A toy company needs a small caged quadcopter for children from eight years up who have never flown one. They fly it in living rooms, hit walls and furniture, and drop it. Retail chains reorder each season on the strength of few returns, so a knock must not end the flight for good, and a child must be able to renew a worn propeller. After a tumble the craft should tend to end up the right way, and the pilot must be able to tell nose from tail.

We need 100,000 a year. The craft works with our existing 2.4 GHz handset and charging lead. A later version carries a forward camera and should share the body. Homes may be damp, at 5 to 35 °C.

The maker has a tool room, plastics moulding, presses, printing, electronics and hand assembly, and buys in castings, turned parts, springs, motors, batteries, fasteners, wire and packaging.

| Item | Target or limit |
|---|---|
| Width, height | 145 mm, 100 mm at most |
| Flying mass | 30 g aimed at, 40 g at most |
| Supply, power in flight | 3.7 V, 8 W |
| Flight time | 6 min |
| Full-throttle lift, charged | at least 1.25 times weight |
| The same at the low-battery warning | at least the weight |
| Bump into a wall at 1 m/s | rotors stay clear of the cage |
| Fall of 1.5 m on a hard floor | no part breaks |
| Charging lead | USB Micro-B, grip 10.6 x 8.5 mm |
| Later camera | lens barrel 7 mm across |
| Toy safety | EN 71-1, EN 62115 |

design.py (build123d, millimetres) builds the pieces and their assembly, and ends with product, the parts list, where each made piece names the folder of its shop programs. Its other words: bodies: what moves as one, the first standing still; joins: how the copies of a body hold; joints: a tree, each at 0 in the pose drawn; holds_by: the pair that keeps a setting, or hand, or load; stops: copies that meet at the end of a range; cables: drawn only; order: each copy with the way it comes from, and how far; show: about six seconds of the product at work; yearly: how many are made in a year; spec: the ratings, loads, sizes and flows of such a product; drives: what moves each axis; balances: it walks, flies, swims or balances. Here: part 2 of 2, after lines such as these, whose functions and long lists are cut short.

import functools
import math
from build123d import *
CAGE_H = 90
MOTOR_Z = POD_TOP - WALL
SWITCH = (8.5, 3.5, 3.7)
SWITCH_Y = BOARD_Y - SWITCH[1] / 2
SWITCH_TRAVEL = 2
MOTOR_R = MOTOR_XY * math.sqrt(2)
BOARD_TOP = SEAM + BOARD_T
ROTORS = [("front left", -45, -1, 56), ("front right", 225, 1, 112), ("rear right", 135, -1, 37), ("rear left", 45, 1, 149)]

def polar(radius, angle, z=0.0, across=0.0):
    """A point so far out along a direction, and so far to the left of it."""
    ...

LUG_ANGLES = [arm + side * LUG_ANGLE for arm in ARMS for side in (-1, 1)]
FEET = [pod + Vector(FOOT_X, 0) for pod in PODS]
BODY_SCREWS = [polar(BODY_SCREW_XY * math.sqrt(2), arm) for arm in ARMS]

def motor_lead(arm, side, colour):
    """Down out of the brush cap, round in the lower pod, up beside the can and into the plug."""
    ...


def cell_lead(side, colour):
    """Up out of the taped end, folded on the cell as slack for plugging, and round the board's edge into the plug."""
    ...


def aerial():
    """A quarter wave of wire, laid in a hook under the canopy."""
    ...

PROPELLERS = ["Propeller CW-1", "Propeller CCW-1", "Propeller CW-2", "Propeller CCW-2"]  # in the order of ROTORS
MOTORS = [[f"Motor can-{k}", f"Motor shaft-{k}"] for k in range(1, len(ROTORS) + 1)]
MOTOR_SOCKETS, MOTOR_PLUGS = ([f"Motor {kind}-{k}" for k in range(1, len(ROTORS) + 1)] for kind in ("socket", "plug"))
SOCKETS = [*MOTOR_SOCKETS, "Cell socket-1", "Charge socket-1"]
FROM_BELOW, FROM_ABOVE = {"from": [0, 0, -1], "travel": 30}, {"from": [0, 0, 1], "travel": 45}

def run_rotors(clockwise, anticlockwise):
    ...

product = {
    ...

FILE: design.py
    "joints": [
        *[{"name": f"{name} rotor", "type": "hinge", "on": "frame", "moves": name, "at": list(polar(MOTOR_R, arm, MOTOR_Z)), "axis": [0, 0, 1]} for name, arm, _, _ in ROTORS],
        {"name": "power", "type": "slide", "on": "frame", "moves": "switch lever", "at": [0, SWITCH_Y, BOARD_TOP + SWITCH[2] / 2], "axis": [1, 0, 0], "range": [0, SWITCH_TRAVEL],
         "holds_by": ["Switch lever-1", "Switch body-1"]},
    ],
    "stops": [{"joint": "power", "at": at, "between": ["Switch lever-1", "Switch body-1"]} for at in (0, SWITCH_TRAVEL)],
    # Direct drive. Blades and motor (1.5 ohm) balance at 34000 rpm, 0.5 mN m and 0.8 A, where a rotor lifts 12 g: 47 g for the craft's 35 g on a full cell, 37 g on a nearly flat one.
    "drives": [{"joint": f"{name} rotor", "by": motor, "rated": 0.0005, "peak": 0.0017, "speed": 34000 * 6} for (name, *_), motor in zip(ROTORS, MOTORS)],
    "balances": True,  # it flies
    # Rail VBAT: the cell, 3.7 V, 9 A for good, cut off by its protection at 12 A, over the red and black leads to the plug in J1. Four motors at standstill would take 9.9 A, 11.2 A on a full cell.
    #   U5 charges it at 0.26 A from the 5 V socket J2 in the left window; the lamp D7 under the pinhole is lit until it is full.
    # Rail VSW: behind the main transistor Q5, 3.2 A at full throttle. Q5 conducts only with SW1 on and no lead in J2, so the switch and the charging lead each cut motors and electronics from the cell.
    #   Front left motor: Q1, red and blue leads, plug in J4. Front right: Q2, white and black, J5. Rear right: Q3, red and blue, J6. Rear left: Q4, white and black, J7. 0.8 A each, 2.5 A at standstill.
    #   U1 reads the current at the shunt R10. It ramps the throttle to keep the sum under the 6.5 A of J1, and stops all motors after 0.3 s at an eighth over what their duties should draw: a blocked motor warms by 4 K.
    #   Under 40% duty, too little to leave the floor, a blocked motor adds too little current to be told for sure; there U1 stops all motors after 5 s.
    # Rail +3V0: regulator U4 on VSW, 3.0 V, 250 mA at most: controller U1, inertial sensor U2, radio U3 with its aerial, status lamp D5 in the tail.
    # With the signal lost, the gates are pulled low and all motors stop. There is no brake, encoder or stop button.
    "cables": [
        *[motor_lead(arm, side, colour) for _, arm, hand, _ in ROTORS for side, colour in zip((-1, 1), ("white", "black") if hand > 0 else ("red", "blue"))],
        cell_lead(1, "red"),
        cell_lead(-1, "black"),
        aerial(),
    ],
    # The body is built upright in its lower shell, and every lead is plugged. For the screws the craft is turned over, at last with its dome in a nest.
    "order": [
        {"group": "board", "steps": [{"put": ["Flight board-1"]}, {"put": SOCKETS, **FROM_ABOVE}, {"put": ["Switch body-1", "Switch lever-1"], **FROM_ABOVE}]},
        {"group": "canopy", "steps": [{"put": ["Upper shell-1"]}, {"put": ["Nose plug-1"], **FROM_BELOW}]},
        {"group": "body", "steps": [
            {"put": ["Lower shell-1"]},
            {"put": ["Flight cell-1"], **FROM_ABOVE},
            {"put": ["Cell pad-1"], **FROM_ABOVE},
            *[{"put": motor, **FROM_ABOVE} for motor in MOTORS],
            {"put": ["@board"], **FROM_ABOVE},
            {"put": MOTOR_PLUGS, **FROM_ABOVE},
            {"put": ["Cell plug-1"], "from": [-1, 0, 0], "travel": 25},
            {"put": ["@canopy"], **FROM_ABOVE},
            {"put": [f"Body screw-{k + 1}" for k in range(len(BODY_SCREWS))], **FROM_BELOW},
            {"put": PROPELLERS, **FROM_ABOVE},
        ]},
        {"put": ["Cage base-1"]},
        {"put": ["@body"], **FROM_ABOVE},
        {"put": [f"Foot screw-{k + 1}" for k in range(len(FEET))], **FROM_BELOW},
        {"put": ["Cage dome-1"], **FROM_ABOVE},
        {"put": [f"Cage screw-{k + 1}" for k in range(len(LUG_ANGLES))], **FROM_BELOW},
    ],
    "show": [
        {"move": {"power": SWITCH_TRAVEL}, "seconds": 0.5},
        {"light": True, "seconds": 0.5},
        {"move": run_rotors(1, 1), "seconds": 1, "steady": True},
        {"move": run_rotors(6, 6), "seconds": 2, "steady": True},
        {"move": run_rotors(13, 9), "seconds": 2, "steady": True},
    ],
    "spec": {"grams": 30, "size": [None, None, CAGE_H], "volts": 3.7, "watts": 8, "run_hours": 0.1},
}
